**Background**

Small bakeries and pizzerias knead bread and pizza dough in batches that are too heavy for a bench mixer. They need a floor-standing spiral dough mixer with a tilting head and a bowl that lifts out, so that dough can rest in the bowl and the bowl can be washed at the sink. One baker works it alone. We plan 1,000 machines a year.

**Goals**

- Knead up to 35 kg of dough in a bowl of at least 36 litres.
- Turn the spiral at 85 to 115 rpm and the bowl at 8 to 12 rpm.
- Raise and lower the head with less than 60 N at its front. Raised, the tools clear the bowl's rim by at least 100 mm.
- Release and lock the bowl by hand, without tools.
- Works cost below 900 euros.

**Constraints**

- With the head down: at most 620 mm wide, 950 mm deep and 850 mm high.
- Mass below 165 kg, for delivery by two people with a hand truck.
- Supply: 380 V, three phases, fused at 16 A.
- Duty: eight batches a day, up to 15 minutes each.
- Flour dust and daily wet wiping, but no hosing. Surfaces that touch dough must not flake or rust.
- Safety to EN 453. The drive stops before the guard's front edge has risen 60 mm, and cannot run with the head up or the bowl missing. It never restarts by itself.
- It must not tip when someone leans on its edge with 900 N.
- We cut, fold, weld, machine and coat metal. Regular suppliers cast, forge, press, spin, bend, mould, extrude, heat-treat and plate, and sell drives and electrical parts.

The designer's answer:

**What the dough asks for**

I take 380 N of dough, a little over the 35 kg, and 100 N m at the spiral. At 100 rpm that is about 1.05 kW, so I take a 1.5 kW motor. Behind its worm gear 1.12 kW is left, which is tight once the bowl turns too. The motor draws about 3.7 A, well within the supply.

The bowl is 452 mm across and 260 mm deep inside, which gives 41.5 litres. The spiral's axis stands 126 mm off the bowl's centre. Its coil reaches 82 + 14 = 96 mm from that axis, so it passes the wall at 226 − 222 = 4 mm. It stops 3 mm above the floor. A fixed breaker bar in the middle keeps the dough from climbing and turning as one lump.

At 82 mm radius, 100 N m is a side force of 1.2 kN. If all of it acts at the bottom of the coil, 211 mm below the hub, the 28 mm bar sees 257 N m, or 119 MPa. The breaker bar is 30 mm: 1.2 kN at its tip, 269 mm below its flange, gives 124 MPa. Both stay under the 190 MPa yield of stainless 304, which also settles the washing. Fatigue at the tools' welds isn't shown and has to be worked out.

**One motor for two turning things**

The simplest drive has one gearmotor in the head for the spiral and another in the base for the bowl. That is two motors to pay for. A 23 kg gearmotor above the spiral, 431 mm from the hinge, also adds 97 N m to a head that I already estimate at 130 N m. The cost aim and the hand force both speak for one motor in the base.

A 30:1 worm gearmotor turns an upright shaft at 1400 / 30 = 46.7 rpm. Low on that shaft 12 teeth drive 56 on the bowl: 10.0 rpm. At its top a coupling drives the head, where 32 teeth drive 15 on the spiral: 99.6 rpm. The motor lies forward under the bowl, which keeps the machine short.

I choose 10B-1 roller chain for both stages. The spiral's sprocket has a pitch radius of 38.2 mm, so the chain pulls 100 / 0.0382 = 2.6 kN against a breaking load of 22 kN. A belt on so small a wheel would need several strands and heavy pretension. Each chain gets a roller on a slotted swing arm.

The shaft carries 213 N m up to the head. Two keys share it in each short seat, at 213 / 0.014 / 2 = 7.6 kN each.

**A coupling that opens with the head**

The head shaft ends in a 16 mm tongue that reaches 7 mm between two dogs. The hinge is 59 mm above the tongue's end and 129 mm behind it, so while the tongue rises 7 mm it also moves forward 3 mm. The dog plate therefore floats 4 mm each way on its hub's flats, square to the tongue. The float also takes up misalignment between the two shafts.

When the head comes down, the tongue may land on the dogs. They then sink on a spring with 10 mm of stroke, and rise beside the tongue once the drive turns.

**Lifting, holding and clearing**

Without help, 130 N m at 632 mm is 206 N, far over the limit. A gas spring of 750 N at full length, and about 970 N when pushed in, gives 114 N m with the head down, which leaves 25 N to lift. On the upper stop it gives 97 N m against 77, so the head stays up and takes 32 N to pull down. A spring that has lost a fifth of its force would let it fall on the arms of whoever is lifting out the bowl, so a latch must catch the head by itself at the upper stop and be released by hand.

At 45 degrees the spiral would clear the rim by only about 75 mm. At 55 degrees it clears by about 150 mm, so a hook stops the head there. The gas spring uses 130 of its 140 mm.

The spiral pushes the dough down and so pushes the head up. Two hand levers with pointed pins enter lugs in the column, and a rubber buffer squeezed by 1.5 mm takes out the play with an estimated 600 N.

**A bowl that locks without being turned**

A bayonet on the bowl itself would mean twisting 35 kg of dough, and kneading torque would work on the lock. Instead, three pointed studs under the bowl drop into the turning carrier and take the torque. A separate disc below turns 20 degrees and wedges its narrowing slots on the studs' cones. The slots narrow 2.5 mm per side over 40 mm of arc, which draws the bowl down 1.4 mm: a slope of about 2 degrees, which friction holds.

The disc turns with the bowl, so I keep the column's front 31 mm from its trim. A finger needs 25 mm, but a hand 100 mm, so this nip still needs a fixed guard.

**Keeping hands out**

A fixed acetal plate covers the bowl beside and under the head, 4 mm above the rim. A hinged stainless guard covers the rest. Its cam pushes a switch open positively instead of releasing it, so a stuck plunger cannot keep the drive alive. Guard, head and bowl switches sit in one 24 V loop with the contactor. The start button is bridged by an auxiliary contact, so any break needs a new start.

**Making a thousand a year**

A cast column would need large patterns and heavy machining, and with 8 mm walls it would weigh nearly twice as much, which the mass limit speaks against. I fold the base, column and head from 4 mm steel and weld in thicker plates, mostly 8 mm, where threads or bearings need depth. All of it is laser-cut, so each shell keeps one thickness, and its holes stay clear of the bends. Powder coat follows welding.

The bowl is spun from 2 mm stainless. Press tools for so deep a bowl do not pay at this volume, and spinning asks for an even wall and the 25 mm corner. The spiral is bent hot, welded to its hub, and only then is the hub faced and drilled true to the coil, because the gaps are 3 and 4 mm.

All three spindles share one cap, one bearing size (6206) and one form of cast-iron housing, in two lengths. Both bearing seats are bored in one chucking. Shafts are 42CrMo4 in the spindles and C45 in the drive. The small sprockets are to be hardened, which the model doesn't state yet; the two large wheels wear more slowly and are not.

Gearmotor, chains, bearings, gas spring, levers, feet, switchgear and screws are bought.

**Putting it together**

The frame and head are welded and coated first. Spindles are built on the bench with the shaft standing on its flange, so each bearing is pressed on by its inner ring. Into the frame go the bowl spindle, tensioner, gearmotor and pinion; then the drive shaft drops in from above, followed by its bearing and the coupling. The lower chain, bottom cover and feet follow, then the carrier with its disc, and the bowl. The head is completed separately, set on and pinned. The gas spring is pinned at full length with the head up. The switchgear hood and the covers close the machine.

**Check against the brief**

- Bowl: met, 41.5 litres against 36.
- Batch: not shown. The spiral takes 213 of the gearmotor's rated 230 N m, which leaves 17 for the bowl and chains. The torque with 35 kg must be measured, and a larger gearmotor chosen if need be.
- Speeds: met, 99.6 rpm (85 to 115) and 10.0 rpm (8 to 12).
- Hand force: met by calculation with a new gas spring, 25 N up and 32 N down against 60; the head's weight is an estimate to confirm. Missed with a fifth of the force lost: (130 − 0.8 × 114) / 0.632 = 61 N, so the spring must be replaced sooner.
- Tool clearance: met, about 150 mm against 100.
- Head held up: missed once the gas spring has lost a fifth of its force. With the spring empty, the latch must hold 77 N m by itself. Its place, its catch and a release that keeps the hand out of the column have to be worked out.
- Bowl released by hand: met, the disc turns 20 degrees without tools; its force after kneading is to be tested.
- Full bowl lifted out by one baker: missed. With 35 kg of dough in it, the bowl is a lift for two. For a baker alone, a wheeled lifting fork must take it under the rim and lift its studs out of the carrier; its price and its stance around the base have to be worked out.
- Size: met, 548 x 840 x 750 mm over trim, hinges and screws, against 620 x 950 x 850. Raised, the head's top rear corner swings 101 mm behind the rear panel, so the machine cannot stand against a wall.
- Mass: met, 148 kg against 165, by my estimate from the pieces; the first machine must be weighed.
- Supply: met, 3.7 A at 380 V against 16 A.
- Guard: the switch opens in time, at about 4 degrees, 6 with all play taken. At 386 mm from the pivot that is 27 to 40 mm. There is no brake, so how soon the tools then stand still is to be tested.
- No restart: met by the circuit, unless the contactor welds shut; then the drive restarts when the mains returns.
- Head interlock: missed if the contactor welds shut, and the guard's with it. A second contactor in series, watched by the safety relay, has to be worked out.
- Bowl interlock: missed, because a bowl switch that sticks in service lets the drive run without a bowl. The head and bowl switches open by their own springs, not positively, so they must be tested on every machine. A two-channel safety relay, for which the full switchgear hood has no room yet, must also compare them each time the head rises, and refuse a start if only one has opened. A larger hood and the wiring of both channels have to be worked out.
- Tipping: met. The feet stand 139 mm from the centreline and the trim reaches 274 mm. With 148 kg and the gearmotor 75 mm to the left, it takes about 1.37 kN, against 900 N.
- Dough surfaces: met on the bowl and tools, all bare stainless; whether dough reaches the nickel-plated cap above is to be tested.
- Dust and wiping: sealed bearings, lip seals, the hood and stainless dough parts serve this; to be tested.
- Duty: to be tested. The head chain is one weak spot: at full torque all day it would wear too fast, so it must be kept greased. A jammed bowl is the other. The gearmotor's rated 230 N m alone then puts 7.5 kN on the lower chain, a third of its breaking load, but 230 x 56 / 12 = 1,070 N m on the bowl spindle's two keys. That is 38 kN each, or about 400 MPa on 32 x 3 mm of flank, so the keys would yield. The lower drive needs a torque limiter.
- EN 453: to be assessed.
- Cost: not costed; that must be done against 900 euros before release. One motor, folded shells, shared spindle parts and catalogue drives serve it.

I have not yet put the latch, the lifting fork, the safety relay, the second contactor, the torque limiter or the nip's guard into the model that follows. All six hold up its release.

design.py (build123d, millimetres) builds the pieces and their assembly, and ends with product, the parts list, where each made piece names the folder of its shop programs. Its other words: bodies: what moves as one, the first standing still; joins: how the copies of a body hold; joints: a tree, each at 0 in the pose drawn; stops: copies that meet at the end of a range; loops: pins that close a linkage; couples: gears, screws, belts and cables; followers: pushed along until they touch; springs: their two ends; cables: drawn only; order: each copy with the way it comes from, and how far; show: about six seconds of the product at work; pushed: stays until it is moved on; in_place: wound, tied or threaded where it sits; carries: the load of its use; yearly: how many are made in a year; spec: the ratings, loads, sizes and flows of such a product. Part 1 of 3:

FILE: design.py
"""Spiral dough mixer, 40 litres, with a tilting head and a removable bowl. The rear face is y = 0."""
from functools import cache
from math import acos, asin, atan, cos, degrees, pi, radians, sin, sqrt, tan

from build123d import *

# Sheet and plate
COVER, SKIN, WALL, FRAME, PLATE, THICK = 1.5, 2, 4, 6, 8, 12
BACK = COVER + FRAME  # the shells start behind the rear frame

# Base and column
BASE_W, BASE_Z, DECK_Z, HEAD_Z = 334, 38, 282, 620
BASE_L = 740
COLUMN_W, LEAN = 274, 7.5
COLUMN_L = 240  # its front stands clear of the turning lock disc, so that no hand is drawn in
COLUMN_H, INSIDE = HEAD_Z - DECK_Z, BASE_W / 2 - WALL
NECK = COLUMN_W / 2 - COLUMN_H * tan(radians(LEAN))
PANEL_SCREWS = [(s * x, z) for x, z in ((152, 60), (123, 296), (83, 579)) for s in (-1, 1)] + [(0, 610)]
GLAND = (144, 99)
FOOT_X, FOOT_Y = 139, 24
BAR_W, BAR_Z, BAR_SCREW = 50, 40, (100, 42)  # foot bars
FRONT_BAR = BASE_L - WALL
BUTTONS, MAIN_SWITCH = (130, 230), (130, 151)  # forward, and up the left wall
BUTTON_SCREWS, MAIN_SCREWS = [(0, -36), (0, 36)], [(-24, -24), (24, 24)]
PAN = 12  # the bottom cover hangs this much lower between the foot bars
BRIDGE_Z, SHELF_Z, SHELF_T, SHELF_SCREWS = 176, 459, 8, 83
EARTH, SHELF_WIRE, BRIDGE_WIRE, SUPPLY_WIRE, MOTOR_WIRE = (140, -45), (-66, 170), (140, 147), (10, 45), (62, 45)
HOOD_W, HOOD_H, BOARD_Y = 190, 158, 88  # the switchgear's hood
BOARD_SCREWS, SWITCH_WIRE, CONTROL_WIRE = [(-18, 24), (26, 24)], (-74, 24), (-46, 24)
CONTACTOR, TRANSFORMER, TERMINAL = (62, 82, 116), (-4, 96, 90), (-68, 96, 74)  # across, height, screw spacing

# Head
HEAD_W, HEAD_H, HEAD_L, NOSE_R, LIP = 200, 128 - COVER, 620, 200, 24
NOSE_Y, NOSE_ANGLE = HEAD_L - NOSE_R, degrees(asin(HEAD_W / 2 / NOSE_R))
SIDE_L = NOSE_Y + (NOSE_R - WALL) * cos(radians(NOSE_ANGLE))
TOP_SCREWS = [(s * 87, 14 + 283 * k) for k in range(3) for s in (-1, 1)]
BACK_SCREWS = [(-70, 34), (70, 34)]
HINGE_Y, HINGE_Z, HINGE_X, LEAF_W, LEAF_L, LEAF_SCREWS = -12, 631, 78, 20, 38, (19.5, 31.5)
LEAF_X = LEAF_W / 2 + 0.1
LOCK_Y, LOCK_Z = 214, 658
LUG_X, LOCK_PIN, LOCK_HOLE = 71, 9, 10
BUFFER_Y, BUFFER_SEAT, BUFFER_H, SQUEEZE = 216, 598, 15, 1.5
THREAD_END = LUG_X + PLATE + 1 - HEAD_W / 2
TIMER, TIMER_SCREWS = (505, 672), [(-27, 0), (27, 0)]
HEAD_GLAND = (-50, 30)
TILT, STOP_R, STOP_Z = 55, 112, 608  # the stop block, from the hinge and from the floor
GAS_X, GAS_EYE = 68, 46
GAS_TOP, GAS_FOOT = (117, HEAD_Z - GAS_EYE), (160, DECK_Z + GAS_EYE)  # hung low and leaning back, the gas spring gains leverage as the head rises

# Bowl and lock
BOWL_Y, BOWL_D, BOWL_H, BOWL_CORNER, RIM_D = 545, 452, 260, 25, 12
DISC_D, TRIM_W = 542, 11
CARRIER_D, CENTRING_D, STUD_R, STUD_D, STUD_NECK, GUIDE_R, GUIDE_L = 280, 180, 115, 20, 12, 65, 5
LOCK_TURN, LOCK_SPARE, LOCK_GRIP, LOCK_RAMP = 20, 4, 7, 2.5  # degrees to lock and for wear; a slot's half width when locked, and what it has lost by then

# Guard
GUARD_R, GUARD_Z, NOTCH, NOTCH_R, CREASE, DROOP, SKIRT_H = 238, 613, 148, 370, 146, 4, 8
PIVOT_Y, PIVOT_Z, PIVOT_D = 400, 662, 16
FIXED_W, FIXED_Z = 284, GUARD_Z - SKIN - PLATE
NOTCH_Y, LEDGE, FIXED_SCREWS = HEAD_L + 22 - BOWL_Y - NOTCH_R, 20, [(s * 76, y) for y in (350, 575) for s in (-1, 1)]
GLIDES, GLIDE_H = [(-78, 215), (78, 215)], 10
GUARD_OPEN, CAM_X, CAM_R, SWITCH_STROKE = 115, 88, 50, 3
GUARD_SWITCH, HEAD_SWITCH = (PIVOT_Y, PIVOT_Z + CAM_R + 0.2), (LOCK_Y, HEAD_Z)  # plunger tips when pressed
BOWL_SWITCH = -7.5  # degrees from the rear of the rim
SWITCH_SCREWS = [(-10, -13), (10, -13)]

# Drive: 1400 rpm / 30 at the drive shaft, 100 rpm at the spiral, 10 rpm at the bowl
DRIVE_Y, SPIRAL_Y = 117, BOWL_Y - 126
DRIVE_TEETH, BOWL_TEETH, HEAD_TEETH, SPIRAL_TEETH = 12, 56, 32, 15
CHAIN, ROLLER, LINK_H, SEAT, SEAT_ANGLE, TOOTH_W, RELIEF = 15.875, 10.16, 14.6, 5.15, 135, 9.1, 2  # ISO 606 10B-1
GEAR_Z, GEAR_HUB, GEAR_PCD, MOTOR_X, MOTOR_D, SKEW = 120, 120, 115, -75, 176, -3  # size 75 worm reducer, IEC 90L motor
SHAFT_D, KEY_W, KEY_H, KEY_FLOOR, KEY_TOP = 28, 8, 7, 10, 17.3  # DIN 6885
HUB_KEYWAY = KEY_W + 0.07  # the middle of D10, for h9 keys
KEY_L, LONG_KEY_L, LONG_KEY_Z = 40, 125, 168
DRIVE_Z, DOG_Z, DOG_L, DOG_HUB_D, DOG_FLATS = GEAR_Z - GEAR_HUB / 2 + 1, 510, 55, 56, 40
DOG_D, DOG_T, DOG_H, DOG_GAP, DOG_STROKE, DOG_FLOAT, TONGUE, TONGUE_D, TONGUE_H = 92, 16, 14, 24, 10, 4, 16, 76, 12
SPRING_D, SPRING_WIRE, SPRING_FREE, SPRING_FLANGE = 66, 4, 40, 3
SPRING_L = DOG_L - DOG_T - SKIN - SPRING_FLANGE
SHOE_D, POST_D, POST_H, SHOE_ARM, CLAMP_R, SWING = 40, 20, 70, 110, 65, 32
LOW_SHOE, TOP_SHOE = (75, 115, 7), (40, 238, -13.5)  # each arm's pivot, and its angle on a new chain

# Spindles, measured outward from the face that they are bolted to
BORE, RACE_D, RACE_W = 30, 62, 16  # bearing 6206
JOURNAL = BORE + 0.01
SEAL_BORE, SEAL_D, SEAL_W = 38, 52, 7
FLANGE_D, FLANGE_T, HOUSING_D, HOUSING_PCD, CAP_T = 116, 10, 76, 96, 8
OUTER, INNER, HUB_L, CHAIN_Z = 8, -44, 46, -60
LONGER = 20  # the bearings of the head's spindles stand this much further apart than the bowl's
HEAD_D, NOSE, FACE, SPIGOT_D, TOOL_PCD, DOWEL = 70, 26, 36, 30, 52, 8
HUB_D, WHEEL_PCD, END = 43, 62, INNER - HUB_L
CARRIER_Z = DECK_Z + FACE
BOWL_Z = CARRIER_Z + 2 * PLATE

# Tools
ROD_D, COIL_R, COIL_PITCH, KNEE_R, TOE_R, TOE_L, SHANK_L, ARM_L = 28, 82, 130, 42, 50, 25, 30, 4
TOOL_HUB_D, TOOL_HUB_T, BREAKER_D, BREAKER_FLANGE, BREAKER_PCD = 120, 20, 30, 90, 64
TOOL_Z, TOOL_FLOOR = HEAD_Z - FACE, BOWL_Z + SKIN + 3
SLOPE = atan(COIL_PITCH / (2 * pi * COIL_R))
SHANK = (COIL_R - 2 * KNEE_R - ARM_L, KNEE_R * cos(SLOPE))
COIL_TOP = -2 - SHANK_L - KNEE_R * (1 + sin(SLOPE))
COIL_H = TOOL_Z + COIL_TOP - TOE_R * sin(SLOPE) - ROD_D / 2 - TOOL_FLOOR

CUT = Mode.SUBTRACT
PITCH = {3: 0.5, 4: 0.7, 6: 1, 8: 1.25, 10: 1.5, 12: 1.75}


def polar(r, angle):
    return r * cos(radians(angle)), r * sin(radians(angle))


def ring(d, count, start=0, y=0):
    """Places on a pitch circle."""
    return [(u, v + y) for u, v in (polar(d / 2, start + 360 * k / count) for k in range(count))]


def pair(*places):
    return [(s * x, y) for x, y in places for s in (-1, 1)]


def unit_screws(x, y, spacing):
    return [(x, y - spacing / 2), (x, y + spacing / 2)]


def holes(d, *places):
    with Locations(*places):
        Circle(d / 2, mode=CUT)


def span(x0, x1, y0, y1, r=0, mode=Mode.ADD):
    """A rectangle between limits."""
    with Locations(((x0 + x1) / 2, (y0 + y1) / 2)):
        RectangleRounded(abs(x1 - x0), y1 - y0, r, mode=mode) if r else Rectangle(abs(x1 - x0), y1 - y0, mode=mode)


def block(x0, x1, y0, y1, z0, z1, mode=Mode.ADD):
    with Locations(((x0 + x1) / 2, (y0 + y1) / 2, (z0 + z1) / 2)):
        Box(x1 - x0, y1 - y0, z1 - z0, mode=mode)


def rounds(z, *steps, mode=Mode.ADD):
    """Diameters along z, each with the height at which it ends."""
    for d, to in steps:
        with Locations((0, 0, (z + to) / 2)):
            Cylinder(d / 2, abs(to - z), mode=mode)
        z = to


def rims(*wanted):
    """The round edges about z of these diameters and heights."""
    return [e for e in edges().filter_by(GeomType.CIRCLE) for d, z in wanted if abs(2 * e.radius - d) + (e.arc_center - (0, 0, z)).length < 0.001]


def tapped(d, z, depth):
    """A blind thread along z, with its core hole three pitches deeper."""
    rounds(z, (d, z + depth), (d - PITCH[d], z + depth + 3 * PITCH[d] * (1 if depth > 0 else -1)), mode=CUT)


def folded(t, *corners, r=0):
    """The section of a bent sheet from its outer corners, anticlockwise; the inside radius is one thickness."""
    outer = [Vector(c) for c in corners]
    left = [Vector(0, 0, 1).cross(b - a).normalized() for a, b in zip(outer, outer[1:])]
    inner = [p + (a + b) * t / (1 + a.dot(b)) for p, a, b in zip(outer, left[:1] + left, left + left[-1:])]
    with BuildSketch() as section:
        Polygon(*outer, *inner[::-1], align=None)
        for a, b, *points in zip(left, left[1:], outer[1:], inner[1:]):
            for p, radius in zip(points[::1 if a.cross(b).Z > 0 else -1], (t + (r or t), r or t)):
                fillet(section.vertices().sort_by_distance(p)[0], radius)
    return section.sketch


def rounded(r, *corners):
    with BuildSketch() as shape:
        Polygon(*corners, align=None)
        fillet(shape.vertices(), r)
    return shape.sketch


def pitch_r(count):
    return CHAIN / 2 / sin(pi / count)


def tip_d(count):
    return round(CHAIN / tan(pi / count) + 8)


def flank_r(count):
    return 0.12 * ROLLER * (count + 2)


def on_arm(shoe, r, angle=0):
    """A place on a tension arm, from its pivot."""
    x, y = polar(r, 90 + shoe[2] + angle)
    return shoe[0] + x, shoe[1] + y


def shoe_screws(shoe):
    """The pivot, and the screw that clamps the arm near the start of its slot."""
    return [shoe[:2], on_arm(shoe, CLAMP_R, SWING / 2 - 3)]


TOOL_SCREWS, DOWELS = ring(TOOL_PCD, 3, 30), ring(TOOL_PCD, 3, 90)[1:]
BREAKER_SCREWS = ring(BREAKER_PCD, 4, 45, BOWL_Y)
RIM_R, RIM_Z = BOWL_D / 2 + SKIN + RIM_D / 2, BOWL_Z + SKIN + BOWL_H - 3
ON_RIM = tuple(Vector(polar(RIM_R, BOWL_SWITCH - 90)) + (0, BOWL_Y))[:2]


def spindle_holes(y, screw_d):
    holes(HOUSING_D + 0.4, (0, y))
    holes(screw_d, *ring(HOUSING_PCD, 4, 45, y))


def rear_outline(top):
    right = [(BASE_W / 2, BASE_Z), (BASE_W / 2, DECK_Z), (COLUMN_W / 2, DECK_Z), (NECK, top)]
    return rounded(2, *right, *[(-x, z) for x, z in right[::-1]])


# ---- Welded frame

def make_base_shell():
    with BuildPart() as part:
        with BuildSketch(Plane.XZ.offset(-BACK)):
            add(folded(WALL, (BASE_W / 2, BASE_Z - DECK_Z), (BASE_W / 2, 0), (-BASE_W / 2, 0), (-BASE_W / 2, BASE_Z - DECK_Z)))
        extrude(amount=BACK - FRONT_BAR)
        with BuildSketch():
            for d, place in ((38, (0, DRIVE_Y)), (20, SUPPLY_WIRE), (14, MOTOR_WIRE)):
                with Locations(place):
                    Circle(d / 2)
            with Locations((0, BOWL_Y)):
                Circle(HOUSING_D / 2 + 0.2)
            with Locations(*ring(HOUSING_PCD, 4, 45, BOWL_Y)):
                Circle(4.5)
        extrude(amount=-WALL, mode=CUT)
    return part.part


def make_base_front():
    with BuildPart() as part:
        with BuildSketch():
            span(-BASE_W / 2, BASE_W / 2, BASE_Z - DECK_Z, 0)
            fillet(vertices().group_by(Axis.Y)[-1], 2 * WALL)
        extrude(amount=WALL)
    return part.part


def make_rear_frame():
    with BuildPart() as part:
        with BuildSketch():
            add(rear_outline(HEAD_Z))
            span(-122, 122, 75, 255, 15, CUT)
            span(-HOOD_W / 2 - 6, HOOD_W / 2 + 6, DECK_Z, DECK_Z + HOOD_H + 6, 5, CUT)
            span(-65, 65, 500, 580, 15, CUT)
            holes(6, *PANEL_SCREWS)
            holes(6.6, *pair(*[(HINGE_X - LEAF_X, HINGE_Z - v) for v in LEAF_SCREWS]))
            holes(20, GLAND)  # M20 x 1.5
        extrude(amount=FRAME)
    return part.part


def left_wall(y, up):
    """A place on the column's left wall, z outward, from the column's origin."""
    return Plane((-COLUMN_W / 2, 0, 0), (0, -1, 0), (-cos(radians(LEAN)), 0, sin(radians(LEAN)))).location * Pos(-y, up)


def column_half():  # the left wall and half of the front; the seam down the front
    slant = radians(LEAN)
    foot = Plane((-COLUMN_W / 2, 0, 0), (cos(slant), 0, -sin(slant)), (sin(slant), 0, cos(slant))).offset(WALL * tan(slant))
    with BuildPart() as part:
        with BuildSketch(foot):
            add(folded(WALL, (14, COLUMN_L), (0, COLUMN_L), (0, BACK)))
        extrude(amount=COLUMN_H / cos(slant) - WALL * tan(slant))
        with BuildSketch(Plane.XZ.offset(-COLUMN_L)):
            Polygon((12 - COLUMN_W / 2, 0), (0, 0), (0, COLUMN_H), (12 - NECK, COLUMN_H), align=None)
        extrude(amount=WALL)
        with Locations(foot):  # relief under the bend
            block(0, 15, COLUMN_L - 12, COLUMN_L, -2, 2, CUT)
    return part.part


def make_right_column():
    return mirror(column_half(), Plane.YZ)


def make_left_column():
    with BuildPart() as part:
        add(column_half())
        with BuildSketch(left_wall(*BUTTONS)):
            RectangleRounded(35, 51, 2)
            with Locations(*BUTTON_SCREWS):
                Circle(2)
        with BuildSketch(left_wall(*MAIN_SWITCH)):
            Circle(22.5)
            with Locations(*MAIN_SCREWS):
                Circle(2)
        extrude(amount=-WALL, mode=CUT)
    return part.part


def make_foot_bar():
    with BuildPart() as part:
        with BuildSketch():
            span(-INSIDE, INSIDE, 0, BAR_W)
            holes(12, *pair((FOOT_X, FOOT_Y)))
            holes(6, *pair(BAR_SCREW))
        extrude(amount=PLATE)
    return part.part


def make_gear_bridge():
    with BuildPart() as part:
        with BuildSketch():
            span(-INSIDE, INSIDE, -70, 70)
            holes(60, (0, 0))
            holes(9, *ring(GEAR_PCD, 4, 45 + SKEW))
            holes(6, EARTH)
            holes(14, (BRIDGE_WIRE[0], BRIDGE_WIRE[1] - DRIVE_Y))
        extrude(amount=PLATE)
    return part.part


def make_deck_bed():
    with BuildPart() as part:
        with BuildSketch():
            span(-150, 150, -65, 65, 10)
            spindle_holes(0, 8)
        extrude(amount=PLATE)
    return part.part


def make_shoe_bed():
    with BuildPart() as part:
        with BuildSketch():
            span(30, 95, 95, 195, 10)
            holes(8, *shoe_screws(LOW_SHOE))
        extrude(amount=PLATE)
    return part.part


def make_plate_lug():
    with BuildPart() as part:
        with BuildSketch():
            span(-30, 38, 0, 36)
            holes(6, *BOARD_SCREWS)
        extrude(amount=PLATE)
    return part.part


def make_shelf():  # carries the drive shaft's bearing and keeps hands out while the head is up
    half = COLUMN_W / 2 - (SHELF_Z + SHELF_T - DECK_Z) * tan(radians(LEAN)) - WALL - 0.1
    with BuildPart() as part:
        with BuildSketch():
            span(-half, half, BACK - DRIVE_Y, COLUMN_L - WALL - DRIVE_Y, 6)
            span(GAS_X - 13, GAS_X + 13, GAS_FOOT[0] - DRIVE_Y - 40, GAS_FOOT[0] - DRIVE_Y + 13, 12, CUT)
            holes(14, (SHELF_WIRE[0], SHELF_WIRE[1] - DRIVE_Y))
            holes(44, (0, 0))
            holes(10, *pair((SHELF_SCREWS / 2, SHELF_SCREWS / 2), (SHELF_SCREWS / 2, -SHELF_SCREWS / 2)))
        extrude(amount=SHELF_T)
    return part.part


def make_lock_lug():  # a lever's pin bears on the top of its hole, which is drilled from the hinges once the frame is welded
    with BuildPart() as part:
        with BuildSketch():
            span(-16, COLUMN_L - WALL - LOCK_Y, -100, 9)
            chamfer(vertices().group_by(Axis.Y)[-1], 6)
            holes(LOCK_HOLE, (0, (LOCK_PIN - LOCK_HOLE) / 2))
            holes(3, *[(HEAD_SWITCH[0] - LOCK_Y + u, HEAD_SWITCH[1] - LOCK_Z + v) for u, v in SWITCH_SCREWS])
        extrude(amount=PLATE)
    return part.part


def make_lock_bar():  # spaces the lugs and carries the buffer
    with BuildPart() as part:
        with BuildSketch():
            span(-LUG_X, LUG_X, -20, COLUMN_L - WALL - BUFFER_Y)
            holes(8, (0, 0))
        extrude(amount=-PLATE)
    return part.part


def make_spring_lug():
    with BuildPart() as part:
        with BuildSketch():
            Circle(12)
            span(-12, 12, -GAS_EYE, 0)
            holes(8, (0, 0))
        extrude(amount=THICK)
    return part.part


def make_stop_block():
    with BuildPart() as part:
        with BuildSketch():
            span(0, 20, 0, 24)
        extrude(amount=PLATE)
    return part.part


# ---- Welded head

def make_stop_hook():
    """It swings about the hinge, and meets the stop block from below when the head is up."""
    with BuildPart() as part:
        with BuildSketch():
            Circle(STOP_R - 4)
            Circle(STOP_R - 40, mode=CUT)
            span(27, STOP_R, -STOP_R, HEAD_Z - HINGE_Z, mode=Mode.INTERSECT)
            with Locations(Rot(0, 0, -TILT)):
                span(STOP_R - 16, STOP_R + 16, STOP_Z - HINGE_Z - 14, STOP_Z - HINGE_Z, 2)
        extrude(amount=PLATE)
    return part.part


def make_head_shell():
    half = HEAD_W / 2
    with BuildPart() as part:
        with BuildSketch(Plane.XZ.offset(-BACK)):
            add(folded(WALL, (LIP - half, HEAD_H), (-half, HEAD_H), (-half, 0), (half, 0), (half, HEAD_H), (half - LIP, HEAD_H)))
        extrude(amount=BACK - SIDE_L)
        with BuildSketch():
            with Locations((0, NOSE_Y)):
                Circle(NOSE_R - WALL)
            span(-85, 85, SIDE_L, HEAD_L, mode=Mode.INTERSECT)
        extrude(amount=WALL)
        with BuildSketch():  # the floor's openings
            for y in (DRIVE_Y, SPIRAL_Y):
                with Locations((0, y)):
                    Circle(HOUSING_D / 2 + 0.2)
                with Locations(*ring(HOUSING_PCD, 4, 45, y)):
                    Circle(4.5)
            for d, places in ((11, BREAKER_SCREWS), (6, FIXED_SCREWS), (14, [ON_RIM])):
                with Locations(*places):
                    Circle(d / 2)
            with Locations(HEAD_GLAND):
                Circle(10)
            for s in (-1, 1):
                span(s * (LUG_X - 2.5), s * (LUG_X + PLATE + 2.5), LOCK_Y - 22, COLUMN_L + 4, 2)
        extrude(amount=WALL, mode=CUT)
        with BuildSketch(Plane.XY.offset(HEAD_H)):
            with Locations(*TOP_SCREWS):
                Circle(2)
            span(-88, 88, DRIVE_Y - 50, DRIVE_Y + 50, 8)  # lets the wheel in
        extrude(amount=-WALL, mode=CUT)
        with BuildSketch(Plane.YZ):
            with Locations((LOCK_Y, LOCK_Z - HEAD_Z)):
                Circle(7.4)  # for the collar of a DIN 929 M12 weld nut
            with Locations((PIVOT_Y, PIVOT_Z - HEAD_Z)):
                Circle(11)
        extrude(amount=half, both=True, mode=CUT)
        with BuildSketch(Plane.YZ), Locations((TIMER[0], TIMER[1] - HEAD_Z)):
            Circle(19.5)
            with Locations(*TIMER_SCREWS):
                Circle(2)
        extrude(amount=half, mode=CUT)
        with BuildSketch(Plane.YZ), Locations(Pos(GUARD_SWITCH[0], GUARD_SWITCH[1] - HEAD_Z) * Rot(0, 0, 180)), Locations(*SWITCH_SCREWS):
            Circle(1.5)
        extrude(amount=-half, mode=CUT)
    return part.part


def make_head_nose():
    with BuildPart() as part:
        with BuildSketch(Plane.XZ.rotated((0, 0, 90 - NOSE_ANGLE))):
            span(NOSE_R - WALL, NOSE_R, 0, HEAD_H)
        revolve(revolution_arc=2 * NOSE_ANGLE)
    return part.part


def make_head_back():
    with BuildPart() as part:
        with BuildSketch():
            span(-HEAD_W / 2, HEAD_W / 2, 0, HEAD_H - 2, 3)
            holes(6, *BACK_SCREWS)
            holes(6.6, *pair(*[(HINGE_X + LEAF_X, HINGE_Z - HEAD_Z + v) for v in LEAF_SCREWS]))
        extrude(amount=FRAME)
    return part.part


def make_head_bed():
    with BuildPart() as part:
        with BuildSketch():
            span(-62, 62, DRIVE_Y - 60, BOWL_Y + 48, 10)
            spindle_holes(DRIVE_Y, 8)
            spindle_holes(SPIRAL_Y, 8)
            holes(11, *BREAKER_SCREWS)
            holes(8, *shoe_screws(TOP_SHOE))
            holes(12, ON_RIM)  # M12 x 1
        extrude(amount=PLATE)
    return part.part

# ---- Covers

def make_rear_panel():
    with BuildPart() as part:
        with BuildSketch():
            add(rear_outline(HEAD_Z - 0.5))
            for s in (-1, 1):
                span(s * (HINGE_X - LEAF_W - 1), s * (HINGE_X + 1), HINGE_Z - LEAF_L - 1, HINGE_Z, mode=CUT)
            holes(6.6, *PANEL_SCREWS)
            holes(29, GLAND)
        extrude(amount=COVER)
    return part.part

def make_head_cover():
    with BuildPart() as part:
        with BuildSketch(Plane.YZ):
            add(folded(COVER, (HEAD_L, HEAD_H + COVER), (0, HEAD_H + COVER), (0, 0.5)))
        extrude(amount=HEAD_W / 2, both=True)
        with BuildSketch():
            span(-HEAD_W, HEAD_W, 0, NOSE_Y)
            with Locations((0, NOSE_Y)):
                Circle(NOSE_R)
            holes(5, *TOP_SCREWS)
        extrude(amount=2 * HEAD_H, mode=Mode.INTERSECT)
        with BuildSketch(Plane.XZ):
            for s in (-1, 1):
                span(s * (HINGE_X - 1), s * HEAD_W, 0, HINGE_Z - HEAD_Z + LEAF_L + 1)
            with Locations(*BACK_SCREWS):
                Circle(3.3)
        extrude(amount=-COVER, mode=CUT)
    return part.part


BOTTOM_SCREWS = pair((BAR_SCREW[0], BACK + BAR_SCREW[1]), (BAR_SCREW[0], FRONT_BAR - BAR_SCREW[1]))


def make_bottom_cover():
    half, start, end, corner = INSIDE - 1, BACK + BAR_W + 2, FRONT_BAR - BAR_W - 2, 2 * COVER + 0.5
    with BuildPart() as part:
        with BuildSketch(Plane.YZ):
            add(folded(COVER, (start - 21, PAN), (start, PAN), (start, 0), (end, 0), (end, PAN), (end + 21, PAN)))
        extrude(amount=half - corner, both=True)
        with BuildSketch(Plane.XZ.offset(-start - corner)):
            add(folded(COVER, (-half, PAN + 15), (-half, 0), (half, 0), (half, PAN + 15)))
        extrude(amount=start - end + 2 * corner)
        with BuildSketch():
            with Locations((0, 130), (0, 560)), GridLocations(120, 16, 2, 7):  # cooling air for the motor
                SlotOverall(100, 6)
            with Locations(*BOTTOM_SCREWS):
                Circle(3.3)
            with Locations(*pair((FOOT_X + 5, BACK + FOOT_Y), (FOOT_X + 5, FRONT_BAR - FOOT_Y))):  # room for the feet's nuts
                RectangleRounded(44, 30, 4)
        extrude(amount=PAN + COVER, mode=CUT)
    return part.part


def make_switchgear_plate():
    """A hood that keeps flour and water off the switchgear; the deck is its floor and the rear panel its door."""
    half, corner = HOOD_W / 2, 2 * SKIN + 0.5
    with BuildPart() as part:
        with BuildSketch(Plane.XZ.offset(corner - SKIN)):
            add(folded(SKIN, (half, 0), (half, HOOD_H), (-half, HOOD_H), (-half, 0)))
        extrude(amount=BOARD_Y - COVER - corner + SKIN - 1)
        with BuildSketch(Plane.YZ):
            add(folded(SKIN, (SKIN, 0), (SKIN, HOOD_H), (-20, HOOD_H)))
        extrude(amount=half - corner, both=True)
        block(-half, half, 0, SKIN, 0, HOOD_H - 3 * SKIN)
        with BuildSketch(Plane.XZ):
            for d, places in ((4, unit_screws(*CONTACTOR) + unit_screws(*TRANSFORMER) + unit_screws(*TERMINAL)), (6.6, BOARD_SCREWS), (20, [SWITCH_WIRE]), (14, [CONTROL_WIRE])):
                with Locations(*places):
                    Circle(d / 2)
        extrude(amount=-SKIN, mode=CUT)
    return part.part


# ---- Hinges

def make_hinge_leaf():
    seat = COVER - HINGE_Y
    with BuildPart() as part:
        with BuildSketch():
            Circle(9.5)
            span(-2, 9.5, 0, 14)
            span(-4, seat, 13, LEAF_L)
            chamfer(vertices().filter_by_position(Axis.X, -4, -4), 1.9)
            holes(10, (0, 0))
        extrude(amount=LEAF_W / 2, both=True)
        with Locations(Plane.YZ.offset(seat)), Locations(*[(v, 0) for v in LEAF_SCREWS]):
            tapped(6, 0, -10)
    return part.part


def make_hinge_pin():
    """Knurled and pressed into the column's leaf; the head's leaf turns on its thinner end."""
    with BuildPart() as part:
        rounds(5, (18, 0), (10.04, 1 - LEAF_W), (9.92, -2 * LEAF_W))
        chamfer(rims((18, 5), (9.92, -2 * LEAF_W)), 1)
    return part.part


# ---- Spindles and chain drives

def make_housing(longer=LONGER):
    inner = INNER - longer
    with BuildPart() as part:
        rounds(FLANGE_T, (FLANGE_D, 0), (HOUSING_D, inner - 4))
        rounds(FLANGE_T, (RACE_D, inner), (RACE_D - 8, inner - 4), mode=CUT)
        chamfer(rims((RACE_D, FLANGE_T), (HOUSING_D, inner - 4)), 1)
        with Locations(*ring(HOUSING_PCD, 4, 45)):
            Hole(4.5)
    return part.part


def make_bowl_housing():
    return make_housing(0)


def make_cap():
    with BuildPart() as part:
        rounds(FLANGE_T + CAP_T, (FLANGE_D, FLANGE_T), (RACE_D - 0.05, OUTER))
        Hole(SEAL_D / 2)
        chamfer(rims((SEAL_D, FLANGE_T + CAP_T), (FLANGE_D, FLANGE_T + CAP_T)), 0.8)
        with Locations(*ring(HOUSING_PCD, 4, 45)):
            Hole(4.5)
    return part.part


def make_spacer(longer=LONGER):
    return make_ring(BORE + 0.3, SEAL_BORE, OUTER - INNER + longer - 2 * RACE_W)


def make_bowl_spacer():
    return make_spacer(0)


def make_sleeve(longer=LONGER):
    return make_ring(RACE_D - 7, RACE_D - 0.2, OUTER - INNER + longer - 2 * RACE_W)


def make_bowl_sleeve():
    return make_sleeve(0)


def keys(z, count=2):
    return [Rot(0, 0, 180 * k) * Pos(KEY_FLOOR, 0, z) for k in range(count)]


def keyways(z, length, count=2):
    add([place * make_key(length) for place in keys(z, count)], mode=CUT)


KEY_Z = (INNER + END) / 2


def spindle(longer, *nose):
    """A spindle's shaft: its nose, the seal's land, the journal and its sprocket's seat with two keys."""
    end, step = END + 1 - longer, INNER + 1 - longer
    with BuildPart() as part:
        rounds(end, (SHAFT_D, step), (JOURNAL, OUTER), (SEAL_BORE, NOSE), *nose)
        chamfer(rims((SHAFT_D, end), (SEAL_BORE, OUTER), (JOURNAL, step)), 0.8)
        keyways(KEY_Z - longer, KEY_L)
        tapped(10, end, 23)
    return part.part


def make_spindle_shaft(longer=LONGER):
    """Three screws hold the spiral or the carrier on its flange, and two dowels drive it."""
    with BuildPart() as part:
        add(spindle(longer, (HEAD_D, FACE), (SPIGOT_D - 0.05, FACE + 4)))
        chamfer(rims((HEAD_D, FACE), (SPIGOT_D - 0.05, FACE + 4)), 0.8)
        for d, places in ((10, TOOL_SCREWS), (DOWEL - 0.02, DOWELS)):
            with Locations(*places):
                rounds(NOSE, (d, FACE), mode=CUT)
    return part.part


def make_bowl_shaft():
    return make_spindle_shaft(0)


def make_head_shaft():
    """The drive dog pushes on its tongue, which is parted in the middle for the drive shaft's screw."""
    with BuildPart() as part:
        add(spindle(LONGER, (TONGUE_D, FACE + TONGUE_H)))
        with BuildSketch(Plane.XY.offset(FACE)):
            Rectangle(DOG_D, DOG_D)
            Rectangle(TONGUE, DOG_D, mode=CUT)
            Rectangle(DOG_D, 2 * TONGUE)
        extrude(amount=TONGUE_H, mode=CUT)
    return part.part


PINION_Z, PINION_TOP = GEAR_Z + GEAR_HUB / 2, DECK_Z + CHAIN_Z + 14
DRIVE_TOP, DOG_KEY_Z = DOG_Z + DOG_L - 1, DOG_Z + DOG_L / 2
FLATS_Z = SPRING_FLANGE + SPRING_L - DOG_STROKE


def make_drive_shaft():
    with BuildPart() as part:
        rounds(0, (SHAFT_D, PINION_TOP - DRIVE_Z), (BORE, DOG_Z - DRIVE_Z), (SHAFT_D, DRIVE_TOP - DRIVE_Z))
        chamfer(rims((SHAFT_D, 0), (SHAFT_D, DRIVE_TOP - DRIVE_Z)), 0.8)
        keyways(LONG_KEY_Z - DRIVE_Z, LONG_KEY_L, 1)
        keyways(DOG_KEY_Z - DRIVE_Z, KEY_L)
        tapped(10, 0, 23)
        tapped(10, DRIVE_TOP - DRIVE_Z, -23)
    return part.part


def keyed_bore(z0, z1, count=2):
    rounds(z0, (SHAFT_D + 0.02, z1), mode=CUT)
    chamfer(rims((SHAFT_D + 0.02, z0), (SHAFT_D + 0.02, z1)), 0.4)
    with PolarLocations(0, count):
        block(0, KEY_TOP, -HUB_KEYWAY / 2, HUB_KEYWAY / 2, z0, z1, CUT)


def make_dog_hub():
    with BuildPart() as part:
        rounds(0, (SPRING_D + 4, SPRING_FLANGE), (DOG_HUB_D, DOG_L))
        with PolarLocations(0, 2):
            block(-DOG_HUB_D, DOG_HUB_D, DOG_FLATS / 2, DOG_HUB_D, FLATS_Z, DOG_L, CUT)
        keyed_bore(0, DOG_L)
    return part.part


def make_dog_spring():
    """It presses with 33 N, and with 88 N while the tongue stands on the dogs."""
    return make_ring(SPRING_D - 2 * SPRING_WIRE, SPRING_D, SPRING_L)


def make_dog_seat():
    with BuildPart() as part:
        with BuildSketch():
            Circle(DOG_HUB_D / 2 + 0.25)
            Rectangle(DOG_D, DOG_FLATS + 0.5, mode=Mode.INTERSECT)
        rounds(0, (SPRING_D + 4, SKIN))
        extrude(amount=SKIN, mode=CUT)
    return part.part


def make_drive_dog():
    """The middle of an Oldham coupling: it floats along the hub's flats, square to the tongue, so both dogs share the load when the shafts are out of line.
    A tongue that lands on the dogs presses them down, and they spring up beside it within half a turn of starting."""
    with BuildPart() as part:
        with BuildSketch(Plane.XY.offset(DOG_T)):
            with PolarLocations(0, 2):
                span(TONGUE / 2 + 0.1, DOG_D, DOG_GAP, DOG_D)
            Circle(DOG_D / 2, mode=Mode.INTERSECT)
        extrude(amount=DOG_H)
        with BuildSketch():
            Circle(DOG_D / 2)
            RectangleRounded(DOG_HUB_D + 2 * DOG_FLOAT, DOG_FLATS + 0.2, 9, mode=CUT)
        extrude(amount=DOG_T)
    return part.part


def tooth(count):
    """Corners of one tooth gap and tooth to ISO 606: seat, flank, tip, flank."""
    tip, flank, opening = tip_d(count) / 2, flank_r(count), SEAT_ANGLE - 90 / count
    seat, centre = (Vector(pitch_r(count), 0) + polar(r, 180 - opening / 2) for r in (SEAT, SEAT + flank))
    reach = degrees(acos((tip**2 + centre.length**2 - flank**2) / (2 * tip * centre.length)))
    top = centre.normalized().rotate(Axis.Z, -reach) * tip
    other = [Vector(p.X, -p.Y) for p in (top, seat)]
    return [other[1], seat, top, *[p.rotate(Axis.Z, 360 / count) for p in other]]


def teeth(count):
    """A toothed plate, relieved on both sides to lead the link plates in."""
    corners, tip, half = tooth(count), tip_d(count) / 2, TOOTH_W / 2
    with BuildLine() as one:
        for a, b, r in zip(corners, corners[1:], (SEAT, -flank_r(count), -tip, -flank_r(count))):
            RadiusArc(a, b, r)
    with BuildPart() as part:
        extrude(Face(Wire([e.rotate(Axis.Z, 360 * k / count) for k in range(count) for e in one.edges()])), half, both=True)
        with BuildSketch(Plane.XZ):
            Polygon((tip - 10, half + RELIEF), (tip + 2.5, half - 1.5 * RELIEF), (tip + 2.5, half + RELIEF), align=None)
            mirror(about=Plane.XZ)
        revolve(mode=CUT)
    return part.part


def pinion(count, z0, z1, key_count):
    with BuildPart() as part:
        add(teeth(count))
        rounds(z0, (HUB_D, z1))
        keyed_bore(z0, z1, key_count)
    return part.part


def make_drive_pinion():
    return pinion(DRIVE_TEETH, PINION_Z - DECK_Z - CHAIN_Z, PINION_TOP - DECK_Z - CHAIN_Z, 1)


def make_spiral_pinion():
    return pinion(SPIRAL_TEETH, END - CHAIN_Z, INNER - CHAIN_Z, 2)


def wheel(count, windows):
    with BuildPart() as part:
        add(teeth(count))
        Hole(HUB_D / 2 + 0.02)
        with Locations(*ring(WHEEL_PCD, 4, 45)):
            Hole(4.5)
        if windows:
            with PolarLocations(85, windows):
                Hole(30)
    return part.part


def make_bowl_wheel():
    return wheel(BOWL_TEETH, 6)


def make_head_wheel():
    return wheel(HEAD_TEETH, 0)


def make_wheel_hub():
    with BuildPart() as part:
        rounds(END, (HUB_D, CHAIN_Z - TOOTH_W / 2 - THICK), (HOUSING_D, CHAIN_Z - TOOTH_W / 2), (HUB_D, INNER))
        chamfer(rims((HUB_D, INNER)), 0.8)
        keyed_bore(END, INNER)
        with Locations(*ring(WHEEL_PCD, 4, 45)):
            Hole(4)
    return part.part


def make_end_washer():
    with BuildPart() as part:
        rounds(0, (DOG_FLATS + 6, WALL))
        Hole(5.25)
    return part.part


def make_shoe_arm():
    """Swung to the end of its slot, it takes up two pitches of either chain."""
    with BuildPart() as part:
        with BuildSketch():
            add(rounded(14, (-14, -15), (14, -15), (38, CLAMP_R), (14, SHOE_ARM + 18), (-14, SHOE_ARM + 18), (-38, CLAMP_R)))
            holes(8.4, (0, 0))
            SlotArc(CenterArc((0, 0), CLAMP_R, 90 - SWING / 2, SWING, mode=Mode.PRIVATE), 8.4, mode=CUT)
            holes(10, (0, SHOE_ARM))
        extrude(amount=PLATE)
    return part.part


def make_shoe_post():
    return make_ring(10.5, POST_D, POST_H)


def make_tension_shoe():
    """A roller that turns on the post and presses the slack run inward."""
    return make_ring(POST_D + 0.3, SHOE_D, POST_H - 0.5)


# ---- Tools

def spiral_path():
    """Right-handed: turning anticlockwise seen from above, it presses the dough down."""
    shank = Line((*SHANK, -2), (*SHANK, -2 - SHANK_L))
    knee = TangentArc(shank @ 1, shank @ 1 + (KNEE_R, 0, -KNEE_R), tangent=(0, 0, -1))
    arm = Line(knee @ 1, knee @ 1 + (ARM_L, 0, 0))
    elbow = TangentArc(arm @ 1, (COIL_R, 0, COIL_TOP), tangent=(1, 0, 0))
    coil = Helix(COIL_PITCH, COIL_H, COIL_R).rotate(Axis.X, 180).moved(Pos(0, 0, COIL_TOP))
    inward = Vector(-(coil @ 1).X, -(coil @ 1).Y).normalized()
    toe = TangentArc(coil @ 1, coil @ 1 + (coil % 1 + inward) * TOE_R, tangent=coil % 1)
    return [line.edge() for line in (shank, knee, arm, elbow, coil, toe, Line(toe @ 1, toe @ 1 + inward * TOE_L))]


def make_spiral():
    path = Wire(spiral_path())
    with BuildPart() as part:
        with BuildSketch(Plane((*SHANK, -2))):
            Circle(ROD_D / 2)
        sweep(path=path)
        chamfer(faces().filter_by(GeomType.PLANE).edges(), 2)
    return part.part


def make_spiral_hub():
    with BuildPart() as part:
        rounds(0, (TOOL_HUB_D, -TOOL_HUB_T))
        rounds(0, (SPIGOT_D, -5), mode=CUT)
        chamfer(rims((TOOL_HUB_D, 0)), 0.8)
        for d, places in ((ROD_D, [SHANK]), (11, TOOL_SCREWS), (DOWEL + 0.1, DOWELS)):
            with Locations(*places):
                Hole(d / 2)
    return part.part


def make_breaker_bar():
    """It runs through its flange at full section, and is welded to it on both sides."""
    with BuildPart() as part:
        rounds(TOOL_FLOOR - HEAD_Z, (BREAKER_D, -4))
        chamfer(rims((BREAKER_D, TOOL_FLOOR - HEAD_Z)), 4)
    return part.part


def make_breaker_flange():
    with BuildPart() as part:
        with BuildSketch():
            Circle(BREAKER_FLANGE / 2)
            holes(BREAKER_D + 0.3, (0, 0))
            holes(10, *ring(BREAKER_PCD, 4, 45))
        extrude(amount=-THICK)
    return part.part


# ---- Bowl and its lock

def make_bowl():
    with BuildPart() as part:
        with BuildSketch(Plane.XZ):
            add(folded(SKIN, (0, 0), (BOWL_D / 2 + SKIN, 0), (BOWL_D / 2 + SKIN, SKIN + BOWL_H), r=BOWL_CORNER))
        revolve()
    return part.part


def make_bowl_rim():
    with BuildPart() as part:
        Torus(RIM_R, RIM_D / 2)
    return part.part


def make_bowl_plate():
    with BuildPart() as part:
        with BuildSketch():
            Circle(CARRIER_D / 2)
            holes(CENTRING_D, (0, 0))
            holes(STUD_NECK + 0.2, *ring(2 * STUD_R, 3, 90))
        extrude(amount=PLATE)
    return part.part


STUD_TIP, STUD_CONE = -26, [-PLATE - SKIN - (d / 2 - LOCK_GRIP) * tan(radians(30)) for d in (STUD_NECK, STUD_D)]


def make_bowl_stud():  # plug-welded from above, in the plate's hole
    """Its point finds the carrier's hole from 12 away; the lock disc wedges on the cone of its head."""
    neck, head = STUD_CONE
    with BuildPart() as part:
        with BuildSketch(Plane.XZ):
            Polygon((0, STUD_TIP), (2.5, STUD_TIP), (STUD_D / 2, head - 1.5), (STUD_D / 2, head), (STUD_NECK / 2, neck), (0, neck), align=None)
        revolve()
        rounds(PLATE - 2, (STUD_NECK, 0), (STUD_D, 1 - PLATE), (STUD_NECK, neck))
    return part.part


def make_carrier():
    with BuildPart() as part:
        with BuildSketch():
            Circle(CARRIER_D / 2)
            holes(SPIGOT_D + 0.2, (0, 0))
            holes(11, *TOOL_SCREWS)
            holes(DOWEL + 0.1, *DOWELS)
            holes(8, *ring(2 * GUIDE_R, 3, 30))
        extrude(amount=PLATE)
        with Locations((0, 0, PLATE)), Locations(*ring(2 * STUD_R, 3, 90)):
            CounterSinkHole(STUD_D / 2 + 0.25, STUD_D / 2 + 4.5, counter_sink_angle=90)
    return part.part


def make_centring_ring():  # the spigot that centres the bowl plate and takes its side load
    with BuildPart() as part:
        add(make_ring(CENTRING_D - 20, CENTRING_D - 0.4, PLATE - 1))
        chamfer(rims((CENTRING_D - 0.4, PLATE - 1)), 3)
    return part.part


def make_lock_disc():
    """It stands open; turned clockwise, its keyholes narrow on the cones of the bowl's studs and draw the bowl down."""
    turn = LOCK_TURN + LOCK_SPARE
    widths = [(90 - LOCK_TURN + a, LOCK_GRIP + LOCK_RAMP * (1 - a / LOCK_TURN)) for a in (0, LOCK_TURN, turn)]
    outer, inner = ([polar(STUD_R + s * half, a) for a, half in widths] for s in (1, -1))
    with BuildSketch() as keyhole:
        with BuildLine():
            TangentArc(outer[-1], inner[-1], tangent=ThreePointArc(*outer) % 1)
            ThreePointArc(*inner)
            Line(outer[0], inner[0])
        make_face()
        with Locations(polar(STUD_R, 90 - LOCK_TURN)):
            Circle(STUD_D / 2 + 1.5)
        SlotArc(CenterArc((0, 0), GUIDE_R, 30 - LOCK_TURN, turn, mode=Mode.PRIVATE), 10.6)  # for a guide screw
    with BuildPart() as part:
        with BuildSketch():
            Circle(DISC_D / 2)
            holes(HEAD_D + 0.6, (0, 0))
            with PolarLocations(0, 3):
                add(keyhole.sketch, mode=CUT)
        extrude(amount=-SKIN)
    return part.part


# ---- Guard

def make_guard():
    """A flat front with sight holes, and two wings that are creased down toward the rim."""
    wing = [(NOTCH, -155), (178, -155), polar(GUARD_R, -6), (NOTCH, 0)]
    with BuildPart() as part:
        with BuildSketch(Plane(polar(CREASE, 45), (1, 1, 0), (1, -1, 0))):
            add(folded(SKIN, (100, 0), (0, 0), (-180, -180 * tan(radians(DROOP)))))
        extrude(amount=GUARD_R + 10, both=True)
        with BuildSketch():
            Circle(GUARD_R)
            span(NOTCH, GUARD_R, wing[2][1], GUARD_R, mode=Mode.INTERSECT)
            Polygon(*wing, align=None)
            fillet(vertices().group_by(Axis.Y)[0].sort_by(Axis.X)[-1], 8)
        extrude(amount=-30, mode=Mode.INTERSECT)
        mirror(about=Plane.YZ)
        with BuildSketch():
            Circle(GUARD_R)
            with Locations((0, NOTCH_Y)):  # room for the head's nose
                Circle(NOTCH_R, mode=CUT)
            span(-NOTCH, NOTCH, 0, GUARD_R, mode=Mode.INTERSECT)
        extrude(amount=-SKIN)
        with PolarLocations(205, 8, 30.5, 119, endpoint=True):
            Hole(10)
        with Locations(*GLIDES):
            Hole(2.25)
    return part.part


def make_fixed_guard():
    """The black plate that closes the bowl beside and under the head; the shut guard lies on its front ledge."""
    with BuildPart() as part:
        with BuildSketch():
            span(-FIXED_W / 2, FIXED_W / 2, -GUARD_R, GUARD_R)
            span(-GUARD_R, GUARD_R, -GUARD_R, PIVOT_Y - BOWL_Y - 17)
            Circle(GUARD_R, mode=Mode.INTERSECT)
            with Locations((0, NOTCH_Y)):
                Circle(NOTCH_R + LEDGE, mode=Mode.INTERSECT)
            fillet(vertices(), 4)
            with Locations((0, -BOWL_Y)):
                holes(FLANGE_D + 2, (0, SPIRAL_Y))
                holes(BREAKER_FLANGE + 2, (0, BOWL_Y))
                holes(6.6, *FIXED_SCREWS)
                with Locations(ON_RIM):
                    SlotCenterPoint((0, -5), (0, 0), 14, mode=CUT)
        extrude(amount=PLATE)
    return part.part


def make_guard_glide():  # if the guard is leant on, this meets the bowl's rim before any steel does
    return make_ring(4, 12, GLIDE_H)


def make_guard_skirt():
    with BuildPart() as part:
        with BuildSketch(Plane.XZ):
            span(GUARD_R - SKIN, GUARD_R, -SKIRT_H, 0)
        revolve(revolution_arc=180)
    return part.part


FLAT_HOLE = (PIVOT_D, 10)  # broached in the ears and cams
PIN_D, FLAT = PIVOT_D - 0.3, (FLAT_HOLE[1] - 0.2) / 2  # two flats at each end of a guard pin, where a screw clamps the ear or cam on their shoulder


def make_guard_ear():
    with BuildPart() as part:
        with BuildSketch():
            Circle(13.5)
            add(rounded(3, (-12, -64), (48, -64), (48, -52), (9, -18), (9, 0), (-9, 0), (-9, -18), (-12, -52)))
            Rectangle(*FLAT_HOLE, mode=CUT)
        extrude(amount=WALL)
    return part.part

PIN_L = NOTCH - CAM_X - 2 * WALL


def make_guard_pin():
    tip = WALL - 0.2
    with BuildPart() as part:
        rounds(-tip, (PIN_D, PIN_L + tip))
        with PolarLocations(0, 2):
            for z in (-tip, PIN_L):
                block(-PIN_D, PIN_D, FLAT, PIN_D, z, z + tip, CUT)
        tapped(6, -tip, 11)
        tapped(6, PIN_L + tip, -11)
    return part.part


BUSH_FLANGE = HEAD_W / 2 - 2 * WALL - CAM_X - 0.8

def make_guard_bush():  # its flange is shut in between the head's wall and the cam
    with BuildPart() as part:
        rounds(-BUSH_FLANGE, (26, 0), (22.08, WALL + 2))
        Hole(PIVOT_D / 2)
    return part.part


def make_guard_cam():
    """In the first 7 degrees of lift its ramp forces the switch's plunger in, and its arc keeps it there; open, its tail stands on the head's floor."""
    low, tail_r = CAM_R - SWITCH_STROKE, 41
    tail = 180 + degrees(asin((PIVOT_Z - HEAD_Z - WALL - 7) / tail_r)) - GUARD_OPEN
    with BuildPart() as part:
        with BuildSketch():
            with BuildLine():
                arc, notch = CenterArc((0, 0), CAM_R, 83, -GUARD_OPEN), CenterArc((0, 0), low, 89, tail - 89)
                Line(arc @ 0, notch @ 0)
                Polyline(arc @ 1, (0, 0), notch @ 1)
            make_face()
            Circle(14)
            SlotCenterPoint(polar(tail_r / 2, tail), polar(tail_r, tail), 14)
            Rectangle(*FLAT_HOLE, mode=CUT)
        extrude(amount=WALL)
    return part.part


# ---- Bought parts

HEX = {6: (10, 4), 8: (13, 5.3), 10: (16, 6.4)}
NUT = {8: (13, 6.8), 12: (18, 10.8)}


def hexagon(flats, z0, z1, mode=Mode.ADD):
    with BuildSketch(Plane.XY.offset(z0)) as outline:
        RegularPolygon(flats / 2, 6, major_radius=False)
    extrude(outline.sketch, z1 - z0, mode=mode)


def make_bolt(d, length):
    with BuildPart() as part:
        rounds(0, (d, -length))
        hexagon(HEX[d][0], 0, HEX[d][1])
    return part.part


@cache
def make_screw(d, length, head, height, dome, socket, shoulder=()):
    with BuildPart() as part:
        rounds(height, (head, 0), *shoulder, (d, -length))
        fillet(rims((head, height)), dome)
        hexagon(socket, height / 2, height, CUT)
    return part.part


def make_set_screw():
    with BuildPart() as part:
        rounds(0, (6, -6))
        hexagon(3, -2.5, 0, CUT)
    return part.part


@cache
def make_nut(d, flats, height):
    with BuildPart() as part:
        hexagon(flats, 0, height)
        Hole(d / 2)
    return part.part


def make_weld_nut():
    with BuildPart() as part:
        hexagon(19, 0, 10)
        rounds(0, (14.7, -0.8))
        Hole(6)
    return part.part


def make_dowel():
    with BuildPart() as part:
        rounds(0, (DOWEL, 20))
        chamfer(rims((DOWEL, 0), (DOWEL, 20)), 0.8)
    return part.part


@cache
def make_ring(bore, outside, height):
    with BuildPart() as part:
        rounds(0, (outside, height))
        Hole(bore / 2)
    return part.part


@cache
def make_key(length):
    with BuildPart() as part:
        with BuildSketch(Plane.YZ):
            SlotOverall(length, KEY_W, rotation=90)
        extrude(amount=KEY_H)
    return part.part


def make_seal():  # keeps flour out and grease in where a spindle comes into the open
    with BuildPart() as part:
        rounds(0, (SEAL_D + 0.2, SEAL_W))
        rounds(0, (SEAL_BORE + 2, 1), (SEAL_BORE - 0.8, 2.5), (SEAL_BORE + 2, SEAL_W), mode=CUT)
    return part.part


def make_inner_ring():
    with BuildPart() as part:
        add(make_ring(BORE, 40, RACE_W))
        chamfer(rims((BORE, 0), (BORE, RACE_W)), 1)
    return part.part


def make_outer_ring():
    with BuildPart() as part:
        add(make_ring(40.1, RACE_D, RACE_W))
        chamfer(rims((RACE_D, 0), (RACE_D, RACE_W)), 1)
        for z in (0, RACE_W - 0.5):
            rounds(z, (53, z + 0.5), mode=CUT)
    return part.part


def make_flange_bearing():
    with BuildPart() as part:
        with BuildSketch():
            RectangleRounded(108, 108, 12)
            with GridLocations(SHELF_SCREWS, SHELF_SCREWS, 2, 2):
                Circle(6, mode=CUT)
        extrude(amount=14)
        rounds(14, (80, 31))
        Hole(22.05)
    return part.part


def make_bearing_insert():
    with BuildPart() as part:
        add(make_ring(BORE, 44, 38))
        with Locations(Pos(0, 0, 34) * Rot(0, -90)):
            rounds(0, (6, 22), mode=CUT)
    return part.part


def make_chain(count1, count2, centres, shoe, phase):  # rollers between two bands of link plates
    wheels = [(Vector(), pitch_r(count1)), (Vector(on_arm(shoe, SHOE_ARM)) - (0, DRIVE_Y), -(SHOE_D + LINK_H) / 2), (Vector(0, centres), pitch_r(count2))]

    def loop(out):
        runs = []
        for (a, r), (b, s) in zip(wheels, wheels[1:] + wheels[:1]):
            right = (b - a).normalized().rotate(Axis.Z, -degrees(acos((r - s) / (b - a).length)))
            runs.append(Edge.make_line(a + right * (r + out), b + right * (s + out)))
        return Wire(runs + [Edge.make_tangent_arc(a @ 1, a % 1, b @ 0) for a, b in zip(runs, runs[1:] + runs[:1])])

    path, sprockets = loop(0), wheels[::2]
    rollers = [p for p in path.positions([k * CHAIN / path.length for k in range(int(path.length / CHAIN))]) if all((p - c).length > r + 11 for c, r in sprockets)]
    rollers += [p for (c, r), count in zip(sprockets, (count1, count2)) for p in ring(2 * r, count, phase, c.Y) if path.distance_to(p) < 0.01]
    with BuildPart() as part:
        with BuildSketch(Plane.XY.offset(4.85), Plane.XY.offset(-8.15)):
            add(Face(loop(LINK_H / 2)))
            add(Face(loop(-LINK_H / 2)), mode=CUT)
        extrude(amount=3.3)
        with Locations(*rollers):
            Cylinder(ROLLER / 2, 19)
    return part.part


def make_gearmotor():
    face = BRIDGE_Z - GEAR_Z
    with BuildPart() as part:
        with BuildSketch():
            span(-119, 86, -86, 86, 25)
        extrude(amount=face - 6, both=True)
        rounds(-face, (136, face))
        Hole(22.55)
        with Locations(*ring(GEAR_PCD, 4, 45)):
            tapped(8, face, -15)
        with Locations(Pos(MOTOR_X) * Rot(-90)):
            rounds(86, (90, 100), (140, 125), (154, 315), (MOTOR_D, 388))
            with PolarLocations(0, 24):
                block(75, MOTOR_D / 2 - 1, -1.5, 1.5, 135, 315)
        block(MOTOR_X + 65, MOTOR_X + 135, 150, 245, -47, 47)  # terminal box
    return part.part


def make_gear_sleeve():
    with BuildPart() as part:
        rounds(-GEAR_HUB / 2, (45, GEAR_HUB / 2))
        keyed_bore(-GEAR_HUB / 2, GEAR_HUB / 2, 1)
    return part.part


GAS_SHUT = Vector(GAS_TOP) - Vector(GAS_FOOT)
GAS_OPEN = (Vector(GAS_TOP) - (HINGE_Y, HINGE_Z)).rotate(Axis.Z, TILT) + (HINGE_Y, HINGE_Z) - Vector(GAS_FOOT)
GAS_STROKE, GAS_TUBE, GAS_LEAN = GAS_OPEN.length - GAS_SHUT.length, 200, degrees(atan(-GAS_SHUT.X / GAS_SHUT.Y))


def gas_eye():
    with BuildPart() as part:
        with Locations(Rot(0, 90)):
            rounds(-5, (18, 5))
            block(-24, 0, -5, 5, -5, 5)
            Hole(5.05)
    return part.part


def make_gas_tube():
    with BuildPart() as part:
        add(gas_eye())
        rounds(24, (22, GAS_TUBE))
        rounds(30, (18.1, GAS_TUBE - 20), (10.1, GAS_TUBE), mode=CUT)
    return part.part


def make_gas_rod():
    piston = GAS_SHUT.length - GAS_TUBE + 20 + GAS_STROKE
    with BuildPart() as part:
        add(gas_eye())
        rounds(24, (10, piston), (18, piston + 10))
    return part.part


def make_lever():
    """Its pointed pin enters the column's lug and draws the head down on the buffer; its hub then tightens on the head's wall."""
    with BuildPart() as part:
        with BuildSketch(Plane.ZY):
            with BuildLine():
                FilletPolyline((22, -6), (39, -24), (44, -92), radius=35)
                Polyline((44, -92), (53, -92), (52, 0), (22, 0), (22, -6))
            make_face()
        extrude(amount=7, both=True)
        fillet(edges(), 2)
        with Locations((0, 0, 27.5)):
            Cone(12.5, 10.5, 55)
        fillet(rims((21, 55)), 1.5)
        rounds(0, (12, THREAD_END), (LOCK_PIN, THREAD_END - 7))
        with Locations((0, 0, THREAD_END - 9)):
            Cone(2, LOCK_PIN / 2, 4)
    return part.part


def make_buffer():  # squeezed, it holds the head against the levers' pins with about 600 N
    with BuildPart() as part:
        rounds(BUFFER_H, (30, 0), (8, -20))
        fillet(rims((30, BUFFER_H)), 2)
    return part.part


def make_foot():
    with BuildPart() as part:
        with BuildSketch(Plane.XZ):
            Polygon((0, 0), (25, 0), (23, 15), (12, 18), (12, 26), (6, 26), (6, 68), (0, 68), align=None)
        revolve()
        fillet(rims((50, 0), (46, 15)), 2)
    return part.part


def make_edge_trim():
    with BuildPart() as part:
        with BuildSketch(Plane.XZ):
            span(DISC_D / 2 + 3 - TRIM_W, DISC_D / 2 + 3, -SKIN - 3, 3, 2.5)
            span(0, DISC_D / 2, -SKIN + 0.1, -0.1, mode=CUT)
        revolve()
    return part.part


def make_gland(d, *places):
    """Its insert grips cables of this diameter."""
    with BuildPart() as part:
        rounds(-8, (20, 0), (20, 9))
        hexagon(24, 0, 5)
        rounds(13, (23, 19))
        fillet(rims((23, 19)), 4)
        hexagon(24, 7, 13)
        with Locations(*places):
            Hole(d / 2)
    return part.part
